Several of our customers, small firms that build long-range camera drones, want a bare quadcopter frame for 8-inch propellers that folds for travel. They add their own motors, electronics and battery and sell the finished aircraft. Plan on 1,000 a year. The wheelbase is 365 mm, measured diagonally between motors. Folded, the bare frame has to fit a case slot of 440 x 105 x 70 mm. Folding must need no tools. The open arms must come back to the same place without any setting, and the folded ones mustn't flop about. Keep the frame under 300 g.

It has to take standard parts: motors with M3 screws on a 19 mm circle, a flight controller stack on a 30.5 mm square with M3 screws and 30 mm of height, and video transmitters on 30.5 mm (M3), 25.5 mm or 20 mm (M2) squares. The camera is 20 mm wide with M2 side screws and should tilt up by at least 45°. The battery is a strapped six-cell pack of about 9 N, and finished aircraft weigh up to 1.8 kg. Each motor pulls up to 20 N, and at that pull its mount shouldn't lift more than 2 mm, or the aircraft gets hard to tune. It lives outdoors and lands on wet grass and grit.

We'd sell it to the builders at about €75, so it should cost us no more than €35 to make. Remember that we're a small sheet-machining shop. Our router has no extraction for carbon dust, so we can't cut carbon fibre here, and there's only a couple of thousand euros for tooling.

# The design

**What 20 N does to a folding arm**

A 365 mm wheelbase puts the motors about 255 mm apart across the frame and 261 mm along it. Propellers of 203 mm then clear each other by 52 mm. I put each fold pivot 34.5 mm from the centreline and 44 mm fore or aft of the centre, with the motor 127 mm out.

Full thrust gives 20 N x 127 mm = 2.5 N m at the pivot. The arm continues inward as a tail, locked 25.6 mm behind the pivot. The lock therefore sees 2,540 / 25.6 = 99 N, and the pivot 99 + 20 = 119 N. These loads size the joint.

**Folding towards nose and tail**

The arms could fold back along the body. Each reaches 154 mm from its pivot, though, and the pivots on one side are only 88 mm apart. Front and rear arms would cross and need two levels. Folding the front pair forward and the rear pair backward keeps all four in one layer.

Each arm swings 56.3°, until the paddles of a pair meet. The frame is then 393 mm long and 90.5 mm wide. The folded motor axes stand 28 mm apart, so 37 mm motors touch first. They stop the arms about 2° sooner and add 1 to 2 mm of length.

**Sheet for the arms: stiffness, weight and our router**

Moulded arms would use up the tooling money, so arms and plates are cut from flat sheet. The arm is 6 mm thick with a 13 mm shank. The pivot boss is 20 mm wide round a 7 mm hole, which also leaves 13 mm of section. The stress there is 2,540 / (13 x 6² / 6) = 33 MPa.

Stiffness is harder. The arm's own bending is 20 x 127³ / (3 x E x 234):

- Carbon sheet at 50 GPa lifts 1.2 mm, but we can't cut it.
- Aluminium at 70 GPa lifts 0.8 mm. An arm of about 16 cm³ then weighs 44 g instead of 25 g in carbon, and four add about 75 g to a 289 g frame.
- Phenolic laminate at about 9 GPa cuts well here and is light, but lifts 6.5 mm.
- Phenolic at 9 mm would lift 1.9 mm before the plates give at all, and adds 44 g to the 265 g of a phenolic frame, which breaks the weight limit.

I keep the 6 mm section. Phenolic laminate would hold the weight and suit our router but miss the stiffness target. Arms and plates are therefore bought ready cut from carbon sheet, to our outlines and with the main fibres along each piece, as the 50 GPa holds only that way. That keeps the arm's own bending to 1.2 mm; what the tail and the plates add is to be tested. Some 120 cm³ of sheet is about 0.2 g/cm³ heavier than in phenolic, which adds 24 g and brings the frame to 289 g.

**A pivot that nobody sets by feel**

A plain bolt through the plates would have to be loose enough to turn and tight enough to hold. I use a binding post instead: a stainless sleeve pressed into the bottom plate, and an M5 screw tightened hard on the sleeve's end. At 1.5 N m the screw pulls about 1.5 / (0.2 x 0.005) = 1,500 N. Over the 9.1 mm² end ring that is 165 MPa.

The sleeve's 12.4 mm length leaves room for two disc springs under the screw head, each squeezed 0.2 mm. They press with about 190 N, more than the 119 N that thrust applies. Friction on both faces of the arm gives 2 x 0.25 x 190 N x 7 mm = 0.7 N m. A folded arm with its motor needs about 0.1 N m, so it stays where it is put.

The arm turns on a 6.9 mm journal in a 7.0 mm hole.

**Stopping and locking the open arm**

A sprung latch would fold faster but needs its own parts and tooling. The cost aim favours a bought M3 thumb screw, put in from below through bottom plate and tail into a press nut in the middle plate. Its 7 mm plain shank fills the bottom plate and 4 mm of the tail, so the thread stays out of the hole's lower part.

The open position comes from a 6 mm aluminium spacer, seated 1 mm deep in the middle plate, which meets a flat on the tail. The bottom plate slides on these spacers through 6.2 mm holes. Only the arms therefore hold the plates apart, and the thumb screw clamps the tail whatever the sheet's exact thickness.

**Boards, camera and battery**

The middle plate is the equipment deck. Eight 35 mm standoffs carry the top plate. The flight controller's screws are countersunk into the underside of the deck, because the tails sweep past them, and 6.8 mm holes in the bottom plate let them in. The transmitter patterns sit on the rear deck.

Two side plates, 20 mm apart, hold the camera. Their tabs stand in slots and their shoulders are 35.08 mm apart, so the top screws nip them without brackets. An arc slot gives 50° of tilt.

The battery sits on a 2 mm rubber pad, higher than the 1.65 mm screw heads beside it. Motor wires run along the arms and enter above the deck, with a slack loop at each pivot.

Foam feet 12 mm thick sit under the arms. The lowest metal hangs 6 mm below the arms, which leaves 6 mm to the ground.

**Making 1,000 sets**

Arms and plates are bought ready routed from carbon sheet. One arm outline serves all four corners, two of them turned over, and one camera plate serves both sides. Holes and stop features that locate an arm are cut in one set-up, so their positions don't depend on turning the sheet. A 0.3 mm chamfer on both faces leads the tails between the plates.

Sleeves and pivot screws are turned. Feet are cut with a steel-rule die. The battery pad needs one small open-and-shut mould. Whether die and mould stay within the couple of thousand euros for tooling isn't shown until both are quoted. Standoffs, spacers, springs, nuts and the other screws are bought.

**Assembly and changing an arm**

Press the sleeves into the bottom plate and lay on the arms. Build the deck separately: press nuts, spacers, screws and standoffs. Lower it onto the sleeves, then add disc springs, pivot screws and thumb screws. Camera plates, top plate, battery pad and feet follow.

To change an arm, disconnect the motor wires, then take out the four thumb screws and four pivot screws. The deck lifts off whole, with its electronics still mounted. The pivot heads lie outside the top plate, so a key reaches them from above.

**Check against the brief**

- Wheelbase 365 mm: met, at 2 x √(127.4² + 130.6²) = 364.9 mm.
- Folded size: met, at 393 x 90.5 x 60.5 mm in a slot of 440 x 105 x 70 mm.
- Under 300 g: to be weighed. The estimate is 289 g, which leaves 11 g for the four catches, 4 g more in stainless spacers and any heavier sheet.
- Motor mount lift of 2 mm: to be tested. A carbon arm bends 20 x 127³ / (3 x 50,000 x 234) = 1.2 mm, which leaves 0.8 mm for the tail and the plates. Phenolic arms would lift about 6.5 mm, more once the plates give. With 90 g of motor and propeller a carbon arm by itself rings near 70 Hz, a phenolic one near 30 Hz. The frame must not fly in phenolic.
- Motor, controller, transmitter and camera patterns: met. There is 35 mm of height for the stack, which needs 30 mm, and 50° of camera tilt where 45° is asked. A 20 mm camera has only the slots' 0.1 mm of play between its side plates, so that fit is to be tested.
- Battery of 9 N: carried on the pad. Strap grip is to be tested.
- Folding without tools: met, as fingers turn the thumb screws and 0.7 / 0.127 = 5.5 N at the motor swings an arm. But the screws come right out and can be lost, so the catch must also keep them on the frame.
- Arms returning without setting: to be tested. Fixed stops set the angle, but pivot play of 0.1 to 0.16 mm grows up to 144 / 16.5 = 9 times at the motor. If that shows in flight, the journal needs a closer fit.
- Folded arms staying put: met, 0.7 N m against 0.1 N m, and still about 0.4 N m with sheets 0.2 mm thin in all.
- Aircraft of 1.8 kg on wet grass and grit: to be tested, with attention to wear at the pivots. Aluminium and plated steel corrode where they touch wet carbon, so spacers, thumb screws and the nickel-plated screws under the deck must be changed to stainless steel. The standoffs must be insulated from the carbon instead, as stainless ones would add about 28 g and break the weight limit.
- €35: not costed. The shared outlines, flat sheet and bought locks serve it; carbon cut outside and the four catches work against it, and must be priced before release.

Three weak spots remain. Sheets 0.2 mm thin in all halve the spring squeeze and leave about 110 N, below the 119 N of full thrust, so that joint would open. It needs sheets of closer thickness or stronger springs, and then testing. Only finger preload keeps a thumb screw in, so each must be checked before flight. One that shakes out could let its arm swing and bring the aircraft down on someone, so each screw needs a catch that stops it turning until fingers release it. A hard sideways knock at a motor bends the lock screw, at an estimated 200 N, still to be tested; a thicker screw has to be worked out for it.

The need for a catch is missed. The catch has to hold a knurled head at whatever angle it comes tight, let go to fingers alone, keep the loosened screw on the frame, stay within the 6 mm above the ground and keep working in grit; its form and its grip under vibration are still to be worked out. The model that follows doesn't have it yet, and that holds up its release.

design.py (build123d, millimetres) builds the pieces and their assembly, and ends with product, the parts list, where each made piece names the folder of its shop programs. Its other words: bodies: what moves as one, the first standing still; joins: how the copies of a body hold; joints: a tree, each at 0 in the pose drawn; after: joints that move first; holds_by: the pair that keeps a setting, or hand, or load; lifted: off the floor for this move; flexible: thin and springy; stops: copies that meet at the end of a range; order: each copy with the way it comes from, and how far; show: about six seconds of the product at work; comes_out: pulls right out; carries: the load of its use; yearly: how many are made in a year; spec: the ratings, loads, sizes and flows of such a product; tolerances: datums, sizes and fits that matter, by piece.

FILE: design.py
"""Folding 8-inch FPV quadcopter frame. The nose points to -y; the arms stand open and locked."""

import math

from build123d import *


# Arms and plates are sized for carbon sheet of 50 GPa and 500 MPa, with its main fibres along each piece, and fly in no other
CARBON_SHEET = "3K twill carbon-fibre epoxy sheet"

# Layers, from the floor up
FOOT_T = 12
BOTTOM_T = 3
ARM_T = 6
MIDDLE_T = 3
STANDOFF_L = 35
TOP_T = 2.5
PAD_T = 2
ARM_Z = FOOT_T
BOTTOM_Z = ARM_Z - BOTTOM_T
MIDDLE_Z = ARM_Z + ARM_T
DECK_Z = MIDDLE_Z + MIDDLE_T
TOP_Z = DECK_Z + STANDOFF_L
ROOF_Z = TOP_Z + TOP_T

# Plan: places are (x, y) on the right half, and on the rear quarter where there are four
PIVOT = (34.5, 44)
LOCK = (12.5, 30)
ARM_REACH = 127  # pivot to motor axis
ARM_OPEN = 47  # degrees from the long axis
ARM_FOLD = 56.3  # degrees from open until the paddles of a pair meet; one arm alone goes on to a deck screw's head
INNER_POST = (15.25, 40.5)
NOSE_POST = (13, -96)  # the posts stand outside the width of the camera bay
TAIL_POST = (11, 92.5)
CORNERS = {"front right": (1, -1), "front left": (-1, -1), "rear left": (-1, 1), "rear right": (1, 1)}

# Edges and holes
LEAD_IN = 0.3  # chamfer round both faces of arms and plates, which leads the tails into the sandwich, and at the mouth of each fit
M2_CLEAR = 2.2
M3_CLEAR = 3.4
LOCK_HOLE = 3.2  # close on the thumb screw's plain shank
PIVOT_HOLE = 7
STACK = 30.5  # flight controller pattern 30.5 x 30.5, M3
STACK_SINK = 7.2  # sinks an ISO 10642 M3 head below the face that the tails sweep
STACK_ACCESS = 6.8  # passes that head, so that board screws go in without opening the sandwich
REAR_DECK_Y = 68
REAR_PATTERNS = ((STACK, M3_CLEAR), (25.5, M2_CLEAR), (20, M2_CLEAR))  # video transmitter patterns 30.5, 25.5 and 20
HEX_WINDOW = 14.5  # across flats
WINDOW_R = 1.5
EAR_HOLES = ((31, 31.5), (22, 39))
EAR_HOLE = 2.5
CENTRE_HOLE_Y = 22.5
CENTRE_HOLE = 2.8

# Camera bay, for a 20 mm camera with M2 side screws, or a 19 mm one with a washer at each side
CAMERA_GAP = 20
CAMERA_T = 2.5
CAMERA_Y = -89  # middle of the tabs
TAB_L = 6
TAB_PLAY = (0.1, 0.05)  # across the sheet, and along the tab
TAB_LEAD_IN = 0.4
RELIEF_D = 1.4  # dog-bone corners of the slots
CAMERA_X = (CAMERA_GAP + CAMERA_T) / 2
CAMERA_NIP = 0.04  # each shoulder springs its plate by so much, so that the top screws clamp the camera plates
CAMERA_BACK, CAMERA_WAIST = 17, 11.5  # from the tabs' middle
CAMERA_HEEL, CAMERA_SLOPE = 3, 6
CAMERA_RELIEF_D = 3  # at the root of each tab
CAMERA_AXIS = 2  # tilt screw, behind the tabs' middle
CAMERA_ARC_R, CAMERA_TILT = 5.5, 50  # slot of the second screw

# Outlines: corners (x, y, radius)
WAIST = 22
EAR = [(WAIST, 17.3, 10), (42, 37, 6), (45.8, 45.7, 3), (37, 54.8, 3), (30, 53, 6)]
BOTTOM_QUARTER = [*EAR, (21.5, 48.7, 3), (13, 48.7, 4)]
BOTTOM_NOTCH = (0, 42, 4)
MIDDLE_NOSE = [(6.5, -97, 2), (10, -101.5, 2.5), (16.7, -101.5, 4), (16.7, -57.5, 3), (20, -53.5, 3), (20.8, -47.7, 1.5)]
MIDDLE_TAIL = [(20.3, 47.5, 1.5), (20.3, 55.5, 3), (16, 59.5, 2), (16, 77, 2), (19.2, 79.5, 3), (19.2, 86.5, 3), (15, 90.5, 2),
               (15, 96.8, 3), (8, 96.8, 2.5), (6, 93.3, 1.5)]
MIDDLE_WINDOWS = [[(3.5, -87), (10, -80.5), (10, -68), (3.5, -74.5)],
                  [(3.5, -63.5), (10, -56.5), (10, -49), (3.5, -45.5)],
                  [(3.5, 43.5), (13, 49), (3.5, 58)],
                  [(4, 68), (11, 61.5), (11, 74.5)],
                  [(3.5, 76.5), (9.8, 84), (8, 89.7), (3.5, 90.5)]]
TOP_HALF = [(7, -89, 2), (9.3, -100.2, 3), (16.5, -100.2, 3.5), (16.5, -54.5, 2), (19.8, -51.5, 2), (19.8, -30.5, 2), (17.4, -28, 2),
            (17.4, 28, 2), (19.8, 30.5, 2), (19.8, 47, 2), (16.2, 51, 2), (16.2, 69.5, 2), (19.3, 73.5, 3), (14.8, 96.6, 3),
            (7.2, 96.6, 2.5), (6, 87, 2)]
TOP_WINDOWS = [[(3.3, -85), (10.2, -77.5), (10.2, -63.5), (3.3, -71)],
               [(3.3, -63.5), (11.2, -55.5), (11.2, -48), (3.3, -43)],
               [(3.3, 52), (11, 45), (11, 67), (3.3, 58)],
               [(3.3, 67.5), (11, 73.5), (9.5, 84.3), (3.3, 84.3)],
               [(3.3, -7), (10.5, -11), (10.5, 11), (3.3, 7)],
               [(3.3, -31.5), (10.5, -35.5), (10.5, -17), (3.3, -13)],  # the outer corners reach past the pad
               [(3.3, 13), (10.5, 17), (10.5, 35.5), (3.3, 31.5)]]  # likewise

# Arm: x runs from the pivot to the motor, and the tail is set off to -y
SHANK_W = 13
BOSS_R = 10
BOSS_FLAT, BOSS_END = 3.5, 9.5
TAIL_L, TAIL_W = 38.5, 9.6  # the lock hole lies in the middle of its width
TAIL_ROOT = 18.5
TAIL_STEP = 3  # length along the arm of the slope from the tail's inner edge to the face that meets the stop spacer
TAIL_SLANT = (6.5, 5)
PADDLE = [(-19, SHANK_W / 2, 14), (-10, 12.8, 4), (-6, 12.8, 3), (-3, 11, 3), (3, 11, 3), (6, 12.8, 3), (9.5, 12.5, 4), (27.3, 3.1, 4.8)]  # from the motor axis
MOTOR_CIRCLE = 19  # four M3 on a 19 mm circle, as on 28xx and 31xx motors
MOTOR_HOLE = 4
MOTOR_CENTRE = 6.8
TIP_SLOT_AT, TIP_SLOT = 15.5, (8, 6.5)

# Pivot springs: two disc springs DIN 2093 B, rims apart, in a seat under each upper head
DISC_OD, DISC_ID, DISC_T, DISC_FREE = 14, 7.2, 0.5, 0.9
DISC_SQUEEZE = 0.2  # of each, half its travel: 190 N on the arm; the other half takes up wear and the scatter of the sheets
DISC_FITTED = DISC_FREE - DISC_SQUEEZE
DISC_SEAT_D, DISC_SEAT_DEPTH = 14.4, 1
DISC_Z = DECK_Z - DISC_SEAT_DEPTH + DISC_FITTED  # where the two meet
HEAD_Z = DISC_Z + DISC_FITTED

# Pivot: a binding post, whose screw is tightened on the end of its sleeve
HEAD_D, HEAD_TOP_D, HEAD_T, HEAD_LAND = 14, 10, 3, 1.3
SOCKET_AF, SOCKET_DEPTH, SOCKET_MOUTH = 4.05, 2, 4.9  # for a 4 mm hexagon key: 4.02 to 4.095 across flats, as in ISO 4762
SOCKET_PILOT, SOCKET_PILOT_DEPTH = 4.1, 2.2
DRILL_POINT = 140
PIVOT_M, PIVOT_PITCH = 5, 0.8
SLEEVE_D = PIVOT_HOLE - 0.1  # the arm turns on it, and the middle plate slides
SLEEVE_SEAT_D, SLEEVE_SEAT_L = PIVOT_HOLE + 0.06, 2.6  # pressed into the bottom plate
SLEEVE_L = HEAD_Z - BOTTOM_Z  # sets the squeeze of the springs
SLEEVE_THREAD, SLEEVE_DRILLED = 9.3, 10.5
PIVOT_RUN_OUT = 1.5 * PIVOT_PITCH
SLEEVE_RELIEF_D, SLEEVE_RELIEF = 5.3, 2 * PIVOT_PITCH  # takes the screw's run-out
PIVOT_SCREW_L, PIVOT_SCREW_TIP = 8, 0.6

# Stop spacers: each is screwed into a seat under an inner standoff, and stops the open arm's tail
# The bottom plate slides on them, so that only the arms part the plates: any arm fits, and the thumb screw clamps its tail
SPACER_D, SPACER_BORE, SPACER_L = 6, 3.2, 10  # stock round spacer M3 x 10
SPACER_SEAT_D, SPACER_SEAT_DEPTH = SPACER_D + 0.05, SPACER_L - ARM_T - BOTTOM_T  # in the middle plate
SPACER_GUIDE = SPACER_D + 0.2  # in the bottom plate

# Pads
PAD_L, PAD_W, PAD_R = 66, 26, 2
DIMPLE_D, DIMPLE_DEPTH, DIMPLE_PITCH = 1.2, 0.3, 1.8
PAD_DRAFT = 2
FOOT_L, FOOT_W = 28, 12
FOOT_AT = 94  # from the pivot

# Bought parts
M3, M3_PITCH = 3, 0.5
EDGE_BREAK = 0.2
STANDOFF_D = 5.5
STANDOFF_THREAD = 10
KNURL_ROUND, KNURL_PITCH, KNURL_CLEAR = 8, 2.5, 2.5  # diamonds round a standoff, their step along it, and the first one's place
KNURL_DEPTH, KNURL_TOOTH, KNURL_FLANK = 0.2, 0.3, 55
BUTTON_D, BUTTON_TOP_D, BUTTON_H, BUTTON_RIM, BUTTON_KEY, BUTTON_SOCKET = 5.7, 2.6, 1.65, 0.25, 2, 1.1  # ISO 7380 M3
SHORT_SCREW_L, LONG_SCREW_L = 8, 18
THUMB_D, THUMB_T, THUMB_GROOVES = 12, 2.5, 34  # DIN 653 M3
THUMB_L, THUMB_THREAD = 16, 9  # the plain shank stands in the bottom plate and the tail
THUMB_OUT = THUMB_L - BOTTOM_T + 0.5  # drawn back so far, its tip is clear of the arm
NUT_D, NUT_T, NUT_SHANK_L, NUT_HOLE = 6, 1.5, 2.5, 4.2  # press nut M3 for 3 mm carbon plate, which backs the screw close to the tail
NUT_SHANK_D = NUT_HOLE + 0.04  # its knurl, 4.5 over the crests, cuts into the plate and is drawn as a plain tight shank

ON = (Align.CENTER, Align.CENTER, Align.MIN)
UNDER = (Align.CENTER, Align.CENTER, Align.MAX)
OVER = Rot(180, 0, 0)


def pair(place):
    return [place, (-place[0], place[1])]


def four(place):
    return [(sx * place[0], sy * place[1]) for sx, sy in CORNERS.values()]


def square(side, y=0):
    return [(px, y + py) for px, py in four((side / 2, side / 2))]


def across_x(corners):
    """The same corners on the other side of x = 0, in the order that carries an outline on."""
    return [(-x, y, r) for x, y, r in reversed(corners)]


def across_y(corners):
    return [(x, -y, r) for x, y, r in reversed(corners)]


def on_arm(place):
    """Where a place of the rear right quarter lies along and across its open arm; inward is -y."""
    dx, dy, a = place[0] - PIVOT[0], place[1] - PIVOT[1], math.radians(ARM_OPEN)
    return dx * math.sin(a) + dy * math.cos(a), dx * math.cos(a) - dy * math.sin(a)


def full_swing(post):
    """Degrees from open until the shank of one arm meets the head of the deck screw under that post."""
    inward, ahead = PIVOT[0] - post[0], abs(post[1]) - PIVOT[1]
    return round(ARM_OPEN + math.degrees(math.atan2(inward, ahead) - math.asin((SHANK_W + BUTTON_D) / 2 / math.hypot(inward, ahead))), 1)


POSTS = [*four(INNER_POST), *pair(NOSE_POST), *pair(TAIL_POST)]
ARM_LOCK = on_arm(LOCK)
TAIL_BACK, TAIL_FACE = ARM_LOCK[1] + TAIL_W / 2, ARM_LOCK[1] - TAIL_W / 2  # the edges that face outward and inward when folded
ARM_STOP = (on_arm(INNER_POST)[0], on_arm(INNER_POST)[1] + SPACER_D / 2)  # where the tail meets the stop spacer
ARM_ROOT = [(BOSS_END, SHANK_W / 2, 2), (BOSS_FLAT, BOSS_R, 6), (-BOSS_FLAT, BOSS_R, 8), (-TAIL_ROOT, TAIL_BACK, 4),
            (TAIL_SLANT[0] - TAIL_L, TAIL_BACK, 2), (-TAIL_L, TAIL_BACK - TAIL_SLANT[1], 2), (-TAIL_L, TAIL_FACE, 2.5),
            (-TAIL_ROOT - TAIL_STEP, TAIL_FACE, 2), (-TAIL_ROOT, ARM_STOP[1], 3), (-BOSS_END, ARM_STOP[1], 3),
            (-BOSS_FLAT, -BOSS_R, 6), (BOSS_FLAT, -BOSS_R, 6), (BOSS_END, -SHANK_W / 2, 2)]
MOTOR = (PIVOT[0] + ARM_REACH * math.sin(math.radians(ARM_OPEN)), PIVOT[1] + ARM_REACH * math.cos(math.radians(ARM_OPEN)))


def outline(corners):
    """A face through corners (x, y, radius)."""
    with BuildSketch(mode=Mode.PRIVATE) as face:
        Polygon(*[c[:2] for c in corners], align=None)
        for x, y, radius in corners:
            if radius:
                fillet(face.vertices().sort_by_distance((x, y, 0))[0], radius)
    flat = face.face()
    return flat if flat.normal_at().Z > 0 else -flat


def windows(table):
    """Each window of the table, right and left."""
    right = [[(x, y, WINDOW_R) for x, y in window] for window in table]
    return [outline(side) for corners in right for side in (corners, across_x(corners))]


def hex_window():
    reach = HEX_WINDOW / 2 / math.cos(math.radians(30))
    return outline([(reach * math.sin(math.radians(a)), reach * math.cos(math.radians(a)), WINDOW_R) for a in range(0, 360, 60)])


def camera_slots():
    """The two slots for the camera plates' tabs, with relieved corners."""
    wide, long = CAMERA_T + TAB_PLAY[0], TAB_L + TAB_PLAY[1]
    with BuildSketch(mode=Mode.PRIVATE) as slots:
        with Locations(*pair((CAMERA_X, CAMERA_Y))):
            Rectangle(wide, long)
            with GridLocations(wide - RELIEF_D * 0.6, long - RELIEF_D * 0.6, 2, 2):
                Circle(RELIEF_D / 2)
    return slots.faces()


def make_arm():
    """One outline for all four; the front left and rear right arms are turned over."""
    paddle = [(ARM_REACH + x, y, r) for x, y, r in PADDLE]
    with BuildPart() as arm:
        with BuildSketch():
            add(outline([*ARM_ROOT, *across_y(paddle[::-1]), *paddle[::-1]]))
            with Locations((ARM_REACH + TIP_SLOT_AT, 0)):
                SlotOverall(*TIP_SLOT, mode=Mode.SUBTRACT)
            Circle(PIVOT_HOLE / 2, mode=Mode.SUBTRACT)
            with Locations(ARM_LOCK):
                Circle(LOCK_HOLE / 2, mode=Mode.SUBTRACT)
        extrude(amount=ARM_T)
        chamfer(arm.edges().filter_by(Plane.XY), LEAD_IN)
        with Locations((ARM_REACH, 0)):
            Hole(MOTOR_CENTRE / 2)
            with PolarLocations(MOTOR_CIRCLE / 2, 4, start_angle=45):
                Hole(MOTOR_HOLE / 2)
    return arm.part


def make_bottom_plate():
    rear = [*BOTTOM_QUARTER, BOTTOM_NOTCH, *across_x(BOTTOM_QUARTER)]
    with BuildPart() as plate:
        with BuildSketch():
            add(outline([*rear, *across_y(rear)]))
            add(hex_window(), mode=Mode.SUBTRACT)
        extrude(amount=BOTTOM_T)
        chamfer(plate.edges().filter_by(Plane.XY), LEAD_IN)
        for place, d in ((PIVOT, PIVOT_HOLE), (LOCK, LOCK_HOLE)):
            with Locations(-Plane.XY), Locations(*four(place)):
                CounterSinkHole(d / 2, d / 2 + LEAD_IN, counter_sink_angle=90)
        with Locations((0, 0, BOTTOM_T)), Locations(*four(INNER_POST)):
            CounterSinkHole(SPACER_GUIDE / 2, SPACER_GUIDE / 2 + LEAD_IN, counter_sink_angle=90)
        with Locations(*square(STACK)):
            Hole(STACK_ACCESS / 2)
        with Locations(*[place for hole in EAR_HOLES for place in four(hole)]):
            Hole(EAR_HOLE / 2)
        with Locations((0, CENTRE_HOLE_Y), (0, -CENTRE_HOLE_Y)):
            Hole(CENTRE_HOLE / 2)
    return plate.part


def make_middle_plate():
    right = [*MIDDLE_NOSE, *across_y(EAR), *EAR, *MIDDLE_TAIL]
    with BuildPart() as plate:
        with BuildSketch():
            add(outline([*right, *across_x(right)]))
            add([*windows(MIDDLE_WINDOWS), *camera_slots(), hex_window()], mode=Mode.SUBTRACT)
        extrude(amount=MIDDLE_T)
        chamfer(plate.edges().filter_by(Plane.XY), LEAD_IN)
        with Locations(*POSTS):
            Hole(M3_CLEAR / 2)
        for side, hole in REAR_PATTERNS:
            with Locations(*square(side, REAR_DECK_Y)):
                Hole(hole / 2)
        with Locations((0, 0, MIDDLE_T)):
            with Locations(*four(PIVOT)):
                Hole(DISC_SEAT_D / 2, DISC_SEAT_DEPTH)
            with Locations(*four(LOCK)):
                CounterSinkHole(NUT_HOLE / 2, NUT_HOLE / 2 + LEAD_IN, counter_sink_angle=90)
        with Locations(-Plane.XY):
            with Locations(*four(PIVOT)):
                CounterSinkHole(PIVOT_HOLE / 2, PIVOT_HOLE / 2 + LEAD_IN, counter_sink_angle=90)
            with Locations(*square(STACK)):
                CounterSinkHole(M3_CLEAR / 2, STACK_SINK / 2, counter_sink_angle=90)
            with Locations(*four(INNER_POST)):
                Hole(SPACER_SEAT_D / 2, SPACER_SEAT_DEPTH)
        chamfer(plate.edges(Select.LAST).filter_by(GeomType.CIRCLE).group_by(Axis.Z)[0], LEAD_IN)
    return plate.part


def make_top_plate():
    with BuildPart() as plate:
        with BuildSketch():
            add(outline([*TOP_HALF, *across_x(TOP_HALF)]))
            add([*windows(TOP_WINDOWS), *camera_slots()], mode=Mode.SUBTRACT)
        extrude(amount=TOP_T)
        chamfer(plate.edges().filter_by(Plane.XY), LEAD_IN)
        with Locations(*POSTS):
            Hole(M3_CLEAR / 2)
    return plate.part


def make_camera_plate():
    """Drawn flat: x runs rearward from the tabs' middle, y up from the deck."""
    half = STANDOFF_L / 2
    lower = [(-TAB_L / 2, -CAMERA_NIP, 0), (CAMERA_BACK, -CAMERA_NIP, 1), (CAMERA_BACK, CAMERA_HEEL, 2), (CAMERA_WAIST, CAMERA_HEEL + CAMERA_SLOPE, 4)]
    upper = [(x, STANDOFF_L - y, r) for x, y, r in reversed(lower)]
    with BuildPart() as plate:
        with BuildSketch() as flat:
            with Locations((0, -MIDDLE_T)):
                Rectangle(TAB_L, MIDDLE_T + STANDOFF_L + TOP_T, align=(Align.CENTER, Align.MIN))
            chamfer(flat.vertices(), TAB_LEAD_IN)
            add(outline([*lower, *upper]))
            with Locations(*[((TAB_L + CAMERA_RELIEF_D) / 2, y) for y in (-CAMERA_NIP, STANDOFF_L + CAMERA_NIP)]):
                Circle(CAMERA_RELIEF_D / 2, mode=Mode.SUBTRACT)
            with BuildLine(mode=Mode.PRIVATE) as swing:
                CenterArc((CAMERA_AXIS, half), CAMERA_ARC_R, -CAMERA_TILT, CAMERA_TILT)
            SlotArc(swing.edge(), M2_CLEAR, mode=Mode.SUBTRACT)
        extrude(amount=CAMERA_T)
        with Locations((CAMERA_AXIS, half)):
            Hole(M2_CLEAR / 2)
    return plate.part


def point_depth(d):
    return d / 2 / math.tan(math.radians(DRILL_POINT / 2))


def pivot_head():
    """Half section of a pivot's head, from its axis to its seat on z = 0, with the socket's pilot hole."""
    floor = HEAD_T - SOCKET_PILOT_DEPTH
    return [(0, floor - point_depth(SOCKET_PILOT)), (SOCKET_PILOT / 2, floor), (SOCKET_PILOT / 2, HEAD_T - (SOCKET_MOUTH - SOCKET_PILOT) / 2),
            (SOCKET_MOUTH / 2, HEAD_T), (HEAD_TOP_D / 2, HEAD_T), (HEAD_D / 2, HEAD_LAND), (HEAD_D / 2, 0)]


def make_pivot_sleeve():
    """Head on z = 0, sleeve toward -z."""
    core = PIVOT_M - PIVOT_PITCH
    relief, thread_end, floor = SLEEVE_RELIEF - SLEEVE_L, SLEEVE_THREAD - SLEEVE_L, SLEEVE_DRILLED - SLEEVE_L
    with BuildPart() as sleeve:
        with BuildSketch(Plane.XZ):
            Polygon(*pivot_head(), (SLEEVE_SEAT_D / 2, 0), (SLEEVE_SEAT_D / 2, -SLEEVE_SEAT_L), (SLEEVE_D / 2, -SLEEVE_SEAT_L - LEAD_IN),
                    (SLEEVE_D / 2, LEAD_IN - SLEEVE_L), (SLEEVE_D / 2 - LEAD_IN, -SLEEVE_L),
                    (SLEEVE_RELIEF_D / 2, -SLEEVE_L), (SLEEVE_RELIEF_D / 2, relief), (PIVOT_M / 2, relief), (PIVOT_M / 2, thread_end),
                    (core / 2, thread_end), (core / 2, floor), (0, floor + point_depth(core)), align=None)
        revolve(axis=Axis.Z)
        with BuildSketch(Plane.XY.offset(HEAD_T)):
            RegularPolygon(SOCKET_AF / 2, 6, major_radius=False)
        extrude(amount=-SOCKET_DEPTH, mode=Mode.SUBTRACT)
    return sleeve.part


def make_pivot_screw():
    """Head on z = 0, thread toward -z."""
    with BuildPart() as screw:
        with BuildSketch(Plane.XZ):
            Polygon(*pivot_head(), (PIVOT_M / 2, 0), (PIVOT_M / 2, PIVOT_SCREW_TIP - PIVOT_SCREW_L),
                    (PIVOT_M / 2 - PIVOT_SCREW_TIP, -PIVOT_SCREW_L), (0, -PIVOT_SCREW_L), align=None)
        revolve(axis=Axis.Z)
        with BuildSketch(Plane.XY.offset(HEAD_T)):
            RegularPolygon(SOCKET_AF / 2, 6, major_radius=False)
        extrude(amount=-SOCKET_DEPTH, mode=Mode.SUBTRACT)
    return screw.part


def make_disc_spring():
    """Unloaded, with its bore's edge on z = 0 and its rim toward +z; fitted, the rim is drawn DISC_SQUEEZE into what it presses."""
    with BuildPart() as disc:
        with BuildSketch(Plane.XZ) as cone:
            Polygon((DISC_ID / 2, 0), (DISC_OD / 2, DISC_FREE - DISC_T), (DISC_OD / 2, DISC_FREE), (DISC_ID / 2, DISC_T), align=None)
            fillet(cone.vertices(), DISC_T / 10)
        revolve(axis=Axis.Z)
    return disc.part


def knurl_tooth():
    """One diamond tooth of a knurling wheel, pointing to +z."""
    wide, long = math.pi * STANDOFF_D / KNURL_ROUND / 2, KNURL_PITCH / 2
    with BuildPart(mode=Mode.PRIVATE) as tooth:
        with BuildSketch():
            Polygon((long, 0), (0, wide), (-long, 0), (0, -wide), align=None)
        extrude(amount=KNURL_TOOTH, taper=KNURL_FLANK)
    return tooth.part


def make_standoff():
    """Knurled post, tapped M3 from both ends."""
    rows = int((STANDOFF_L - 2 * KNURL_CLEAR) / (KNURL_PITCH / 2)) + 1
    with BuildPart() as post:
        Cylinder(STANDOFF_D / 2, STANDOFF_L, align=ON)
        chamfer(post.edges().filter_by(GeomType.CIRCLE), EDGE_BREAK)
        with Locations(-Plane.XY, Plane.XY.offset(STANDOFF_L)):
            CounterSinkHole(M3 / 2, M3 / 2 + EDGE_BREAK, STANDOFF_THREAD, counter_sink_angle=90)
        tooth = knurl_tooth()
        with Locations(*[Pos(0, 0, KNURL_CLEAR + k * KNURL_PITCH / 2) * Rot(0, 0, k * 180 / KNURL_ROUND) for k in range(rows)]):
            with PolarLocations(STANDOFF_D / 2 - KNURL_DEPTH + KNURL_TOOTH, KNURL_ROUND):
                add(tooth, rotation=(0, -90, 0), mode=Mode.SUBTRACT)
    return post.part


def make_stop_spacer():
    with BuildPart() as spacer:
        Cylinder(SPACER_D / 2, SPACER_L, align=ON)
        chamfer(spacer.edges().filter_by(GeomType.CIRCLE), EDGE_BREAK)
        Hole(SPACER_BORE / 2)
    return spacer.part


def dimples():
    """The grip pattern of the battery pad: staggered rows."""
    row_step = DIMPLE_PITCH * math.sin(math.radians(60))
    rows, columns = int((PAD_L / 2 - DIMPLE_D) / row_step), int((PAD_W - 2 * DIMPLE_D) / DIMPLE_PITCH)
    return [(k * DIMPLE_PITCH / 2, row * row_step) for row in range(-rows, rows + 1) for k in range(-columns, columns + 1) if (k + row) % 2 == 0]


def make_battery_pad():
    with BuildPart() as pad:
        with BuildSketch():
            RectangleRounded(PAD_W, PAD_L, PAD_R)
        extrude(amount=PAD_T, taper=PAD_DRAFT)
        with Locations(*[(x, y, PAD_T) for x, y in dimples()]):
            Cone(DIMPLE_D / 2 - DIMPLE_DEPTH / 2, DIMPLE_D / 2, DIMPLE_DEPTH, align=UNDER, mode=Mode.SUBTRACT)
    return pad.part


def make_foot_pad():
    with BuildPart() as foot:
        with BuildSketch():
            SlotOverall(FOOT_L, FOOT_W)
        extrude(amount=FOOT_T)
    return foot.part


def make_button_screw(length):
    """ISO 7380 M3."""
    tip = 0.7 * M3_PITCH
    with BuildPart() as screw:
        with BuildSketch(Plane.XZ):
            with BuildLine():
                Polyline((BUTTON_TOP_D / 2, BUTTON_H), (0, BUTTON_H), (0, -length), (M3 / 2 - tip, -length), (M3 / 2, tip - length),
                         (M3 / 2, 0), (BUTTON_D / 2, 0), (BUTTON_D / 2, BUTTON_RIM))
                RadiusArc((BUTTON_D / 2, BUTTON_RIM), (BUTTON_TOP_D / 2, BUTTON_H), -BUTTON_D * 0.55)
            make_face()
        revolve(axis=Axis.Z)
        with BuildSketch(Plane.XY.offset(BUTTON_H)):
            RegularPolygon(BUTTON_KEY / 2, 6, major_radius=False)
        extrude(amount=-BUTTON_SOCKET, mode=Mode.SUBTRACT)
    return screw.part


def make_thumb_screw():
    with BuildPart() as screw:
        Cylinder(THUMB_D / 2, THUMB_T, align=ON)
        chamfer(screw.edges().filter_by(GeomType.CIRCLE), 0.3)
        with PolarLocations(THUMB_D / 2, THUMB_GROOVES):
            Box(0.5, 0.5, THUMB_T, rotation=(0, 0, 45), align=ON, mode=Mode.SUBTRACT)  # straight knurl
        Cylinder(M3 / 2, THUMB_L, align=UNDER)
        chamfer(screw.faces().sort_by(Axis.Z)[0].edges(), 0.6 * M3_PITCH)
    return screw.part


def make_press_nut():
    with BuildPart() as nut:
        Cylinder(NUT_D / 2, NUT_T, align=ON)
        Cylinder(NUT_SHANK_D / 2, NUT_SHANK_L, align=UNDER)
        Hole(M3 / 2)
    return nut.part


def heading(sx, sy):
    """The way an open arm points, in degrees from +x."""
    return math.degrees(math.atan2(sy * math.cos(math.radians(ARM_OPEN)), sx * math.sin(math.radians(ARM_OPEN))))


def at_pivot(sx, sy, z):
    return Pos(sx * PIVOT[0], sy * PIVOT[1], z) * Rot(0, 0, heading(sx, sy))


def arm_place(sx, sy):
    return at_pivot(sx, sy, ARM_Z) if sx != sy else at_pivot(sx, sy, MIDDLE_Z) * OVER


if __name__ == "__main__":
    arm, foot, camera_plate = make_arm(), make_foot_pad(), make_camera_plate()
    sleeve, pivot_screw, standoff, spacer = make_pivot_sleeve(), make_pivot_screw(), make_standoff(), make_stop_spacer()
    short_screw, long_screw = make_button_screw(SHORT_SCREW_L), make_button_screw(LONG_SCREW_L)
    thumb_screw, nut, disc = make_thumb_screw(), make_press_nut(), make_disc_spring()
    assembly = Compound(children=[
        Pos(0, 0, BOTTOM_Z) * make_bottom_plate(),  # Bottom plate-1
        Pos(0, 0, MIDDLE_Z) * make_middle_plate(),  # Middle plate-1
        Pos(0, 0, TOP_Z) * make_top_plate(),  # Top plate-1
        Pos(0, 0, ROOF_Z) * make_battery_pad(),  # Battery pad-1
        *[arm_place(*corner) * arm for corner in CORNERS.values()],  # Arm
        *[at_pivot(*corner, 0) * Pos(FOOT_AT, 0) * foot for corner in CORNERS.values()],  # Foot pad
        *[Pos(x, y, BOTTOM_Z) * OVER * sleeve for x, y in four(PIVOT)],  # Pivot sleeve
        *[Pos(x, y, DISC_Z) * way * disc for way in (OVER, Rot(0, 0, 0)) for x, y in four(PIVOT)],  # Disc spring
        *[Pos(x, y, HEAD_Z) * pivot_screw for x, y in four(PIVOT)],  # Pivot screw, thread lock
        *[Pos(x, y, BOTTOM_Z) * OVER * thumb_screw for x, y in four(LOCK)],  # Thumb screw
        *[Pos(x, y, DECK_Z) * nut for x, y in four(LOCK)],  # Press nut
        *[Pos(x, y, BOTTOM_Z) * spacer for x, y in four(INNER_POST)],  # Stop spacer
        *[Pos(x, y, DECK_Z) * standoff for x, y in POSTS],  # Standoff
        *[Plane.YZ.location * Pos(y, DECK_Z, x - CAMERA_T / 2) * camera_plate for x, y in pair((CAMERA_X, CAMERA_Y))],  # Camera plate
        *[Pos(x, y, BOTTOM_Z) * OVER * long_screw for x, y in POSTS[:4]],  # Sandwich screw, thread lock
        *[Pos(x, y, MIDDLE_Z) * OVER * short_screw for x, y in POSTS[4:]],  # Deck screw, thread lock
        *[Pos(x, y, ROOF_Z) * short_screw for x, y in POSTS],  # Top screw, thread lock
    ])


def copies(piece, count=4, first=1):
    return [f"{piece}-{n}" for n in range(first, first + count)]


def thread(male, d, pitch, start, end):
    return {"male": male, "d": d, "pitch": pitch, "from": [0, 0, start], "to": [0, 0, end]}


ARMS = [(n, name, sx, sy) for n, (name, (sx, sy)) in enumerate(CORNERS.items(), 1)]
UP, DOWN = [0, 0, 1], [0, 0, -1]
UNSCREWED, TAKEN_OUT = 360 * THUMB_OUT / M3_PITCH, 360 * THUMB_L / M3_PITCH
SWING = {name: full_swing(NOSE_POST if sy < 0 else TAIL_POST) for _, name, _, sy in ARMS}
ROUTED_FIT = [0, 0.04]
THRUST_N, BATTERY_N = 20, 9  # of one motor and of a six-cell pack, both estimates; the buyer fits them
CARBON = "#1d1d1f plastic"
ANODISED, BLACK_NICKEL = "#343436 anodised", "#3c3c3e nickel"

product = {
    "name": "Folding 8-inch FPV quadcopter frame, 365 mm, sold bare",
    "yearly": 1000,
    "pieces": {
        "Bottom plate": {"folder": "bottom_plate", "material": CARBON_SHEET, "finish": CARBON},
        "Middle plate": {"folder": "middle_plate", "material": CARBON_SHEET, "finish": CARBON},
        "Top plate": {"folder": "top_plate", "material": CARBON_SHEET, "finish": CARBON},
        "Arm": {"folder": "arm", "material": CARBON_SHEET, "finish": CARBON},
        "Camera plate": {"folder": "camera_plate", "material": CARBON_SHEET, "finish": CARBON},
        "Pivot sleeve": {"folder": "pivot_sleeve", "material": "stainless steel 303", "finish": "stainless steel",
                         "threads": [thread(False, PIVOT_M, PIVOT_PITCH, SLEEVE_RELIEF - SLEEVE_L, SLEEVE_THREAD - SLEEVE_L)]},
        "Pivot screw, thread lock": {"folder": "pivot_screw", "material": "stainless steel 303", "finish": "stainless steel",
                                     "threads": [thread(True, PIVOT_M, PIVOT_PITCH, -PIVOT_RUN_OUT, -PIVOT_SCREW_L)]},
        "Battery pad": {"folder": "battery_pad", "material": "rubber EPDM", "finish": "#707072 rubber"},
        "Foot pad": {"folder": "foot_pad", "material": "foam", "finish": "black rubber"},
        "Disc spring": {"bought": f"disc spring DIN 2093 B, {DISC_OD} x {DISC_ID} x {DISC_T}, 260 N, stainless", "material": "stainless spring steel 301",
                        "finish": "stainless steel", "grams": 0.45, "flexible": True},
        "Standoff": {"bought": f"knurled aluminium round standoff M3 x {STANDOFF_L}, female-female, outside {STANDOFF_D}, length within 0.05",
                     "material": "aluminium 6061-T6", "finish": ANODISED, "grams": 1.8,
                     "threads": [thread(False, M3, M3_PITCH, 0, STANDOFF_THREAD), thread(False, M3, M3_PITCH, STANDOFF_L, STANDOFF_L - STANDOFF_THREAD)]},
        "Stop spacer": {"bought": f"aluminium round spacer M3 x {SPACER_L}, plain, outside {SPACER_D}", "material": "aluminium 6061-T6",
                        "finish": ANODISED, "grams": 0.55},
        "Thumb screw": {"bought": f"knurled thumb screw DIN 653 M3 x {THUMB_L}, low, head 12 x 2.5",
                        "material": "free-cutting steel 11SMnPb30", "finish": "zinc steel", "grams": 2.9,
                        "threads": [thread(True, M3, M3_PITCH, THUMB_THREAD - THUMB_L, -THUMB_L)]},
        "Press nut": {"bought": f"flanged press nut M3 for carbon plate, knurled shank {NUT_SHANK_L} long", "material": "stainless steel 303",
                      "finish": "stainless steel", "grams": 0.4, "threads": [thread(False, M3, M3_PITCH, NUT_T, -NUT_SHANK_L)]},
        "Sandwich screw, thread lock": {"bought": f"ISO7380 M3x{LONG_SCREW_L}", "material": "bolt steel 23MnB4", "finish": BLACK_NICKEL},
        "Deck screw, thread lock": {"bought": f"ISO7380 M3x{SHORT_SCREW_L}", "material": "bolt steel 23MnB4", "finish": BLACK_NICKEL},
        "Top screw, thread lock": {"bought": f"ISO7380 M3x{SHORT_SCREW_L}", "material": "stainless steel 304", "finish": "stainless steel"},
    },
    "bodies": {
        "frame": ["Middle plate-1"],
        **{f"{name} arm": [f"Arm-{n}", f"Foot pad-{n}"] for n, name, _, _ in ARMS},
        **{f"{name} thumb screw": [f"Thumb screw-{n}"] for n, name, _, _ in ARMS},
    },
    "joins": [
        # The pads stick by self-adhesive film, which isn't drawn
        ["Battery pad-1", "Top plate-1", "glue"],
        *[[f"Foot pad-{n}", f"Arm-{n}", "glue"] for n, *_ in ARMS],
        *[[f"Press nut-{n}", "Middle plate-1", "press"] for n, *_ in ARMS],
        *[[f"Pivot sleeve-{n}", "Bottom plate-1", "press"] for n, *_ in ARMS],
    ],
    "joints": [
        # The frame is held off the floor to unlock and fold it, as the thumb screws come out downward
        *[{"name": f"{name} lock", "type": "screw", "on": "frame", "moves": f"{name} thumb screw", "at": [sx * LOCK[0], sy * LOCK[1], BOTTOM_Z],
           "axis": DOWN, "pitch": M3_PITCH, "range": [0, TAKEN_OUT], "comes_out": True, "lifted": True} for n, name, sx, sy in ARMS],
        # The disc springs press both plates on the arm, for about 0.7 N m of drag; a folded arm with its motor asks 0.1
        *[{"name": f"{name} fold", "type": "hinge", "on": "frame", "moves": f"{name} arm", "at": [sx * PIVOT[0], sy * PIVOT[1], ARM_Z],
           "axis": [0, 0, sx * sy], "range": [0, SWING[name]], "after": {f"{name} lock": UNSCREWED}, "lifted": True,
           "holds_by": ["Middle plate-1", f"Arm-{n}"]} for n, name, sx, sy in ARMS],
    ],
    "stops": [
        *[{"joint": f"{name} fold", "at": 0, "between": [f"Arm-{n}", f"Stop spacer-{n}"]} for n, name, _, _ in ARMS],
        *[{"joint": f"{name} fold", "at": SWING[name], "between": [f"Arm-{n}", f"Deck screw, thread lock-{k}"]}
          for (n, name, _, _), k in zip(ARMS, (1, 2, 4, 3))],
    ],
    # Pivot screws are tightened to 1.5 N m, and the M3 button screws to 0.5; nothing is set by feel
    "order": [
        {"put": ["Bottom plate-1"]},
        {"put": copies("Pivot sleeve"), "from": DOWN, "travel": 20},
        {"put": copies("Arm"), "from": UP, "travel": 20},
        {"group": "deck", "steps": [
            {"put": ["Middle plate-1"]},
            {"put": copies("Press nut"), "from": UP, "travel": 10},
            # The deck now lies underside up: spacers and screws rest in their holes, and each standoff is gripped by its knurl
            {"put": copies("Stop spacer"), "from": DOWN, "travel": 10},
            {"put": copies("Sandwich screw, thread lock"), "from": DOWN, "travel": 25},
            {"put": copies("Deck screw, thread lock"), "from": DOWN, "travel": 15},
            {"put": copies("Standoff", 8), "from": UP, "travel": 15},
        ]},
        {"put": ["@deck"], "from": UP, "travel": 25},
        {"put": copies("Disc spring"), "from": UP, "travel": 10},
        {"put": copies("Disc spring", first=5), "from": UP, "travel": 10},
        {"put": copies("Pivot screw, thread lock"), "from": UP, "travel": 15},
        {"put": copies("Thumb screw"), "from": DOWN, "travel": 25},
        {"put": copies("Camera plate", 2), "from": UP, "travel": 45},
        {"put": ["Top plate-1"], "from": UP, "travel": 15},
        {"put": copies("Top screw, thread lock", 8), "from": UP, "travel": 15},
        {"put": ["Battery pad-1"], "from": UP, "travel": 10},
        {"put": copies("Foot pad"), "from": DOWN, "travel": 15},
    ],
    "show": [
        {"move": {f"{name} lock": UNSCREWED for name in CORNERS}, "seconds": 1},
        {"move": {f"{name} fold": ARM_FOLD for name in CORNERS}, "seconds": 2},
        {"move": {f"{name} fold": 0 for name in CORNERS}, "seconds": 2},
        {"move": {f"{name} lock": 0 for name in CORNERS}, "seconds": 1},
    ],
    "tolerances": {
        "Arm": {"datums": [[ARM_REACH / 2, 0, 0], [0, 0, ARM_T / 2]],
                "features": [{"at": [0, 0, ARM_T / 2], "size": ROUTED_FIT}, {"at": [*ARM_LOCK, ARM_T / 2], "position": 0.1},
                             {"at": [*ARM_STOP, ARM_T / 2], "place": 0.03}]},
        "Bottom plate": {"datums": [[0, HEX_WINDOW, BOTTOM_T], *[[x, y, BOTTOM_T / 2] for x, y in four(PIVOT)[::2]]],
                         "features": [{"at": [x, y, BOTTOM_T / 2], "size": ROUTED_FIT, "position": 0.05} for x, y in four(PIVOT)]},
        "Middle plate": {"datums": [[0, HEX_WINDOW, 0], *[[x, y, MIDDLE_T / 2] for x, y in four(PIVOT)[::2]]],
                         "features": [{"at": [x, y, z], "size": ROUTED_FIT, "position": 0.05}
                                      for place, z in ((PIVOT, MIDDLE_T / 2), (INNER_POST, SPACER_SEAT_DEPTH / 2)) for x, y in four(place)]},
        "Camera plate": {"datums": [[CAMERA_WAIST, -CAMERA_NIP, CAMERA_T / 2]],
                         "features": [{"at": [CAMERA_WAIST, STANDOFF_L + CAMERA_NIP, CAMERA_T / 2], "place": 0.02}]},
        "Pivot sleeve": {"datums": [[HEAD_TOP_D / 2, 0, 0]],
                         "features": [{"at": [SLEEVE_D / 2, 0, -SLEEVE_L / 2], "size": "h8"}, {"at": [SLEEVE_SEAT_D / 2, 0, -SLEEVE_SEAT_L / 2], "size": "js7"},
                                      {"at": [SLEEVE_RELIEF_D / 2 + LEAD_IN, 0, -SLEEVE_L], "place": 0.03}]},
    },
    "carries": [{"on": ["Battery pad-1"], "newtons": BATTERY_N}],
    "spec": {
        "grams": 289,
        "use": "outdoor",
        "loads": [{"on": f"Arm-{n}", "newtons": THRUST_N, "way": UP, "at": [sx * MOTOR[0], sy * MOTOR[1], MIDDLE_Z]} for n, _, sx, sy in ARMS],
        "mates": [["Middle plate-1", f"holes {STACK}"], ["Arm-1", f"PCD {MOTOR_CIRCLE}"]],
    },
}
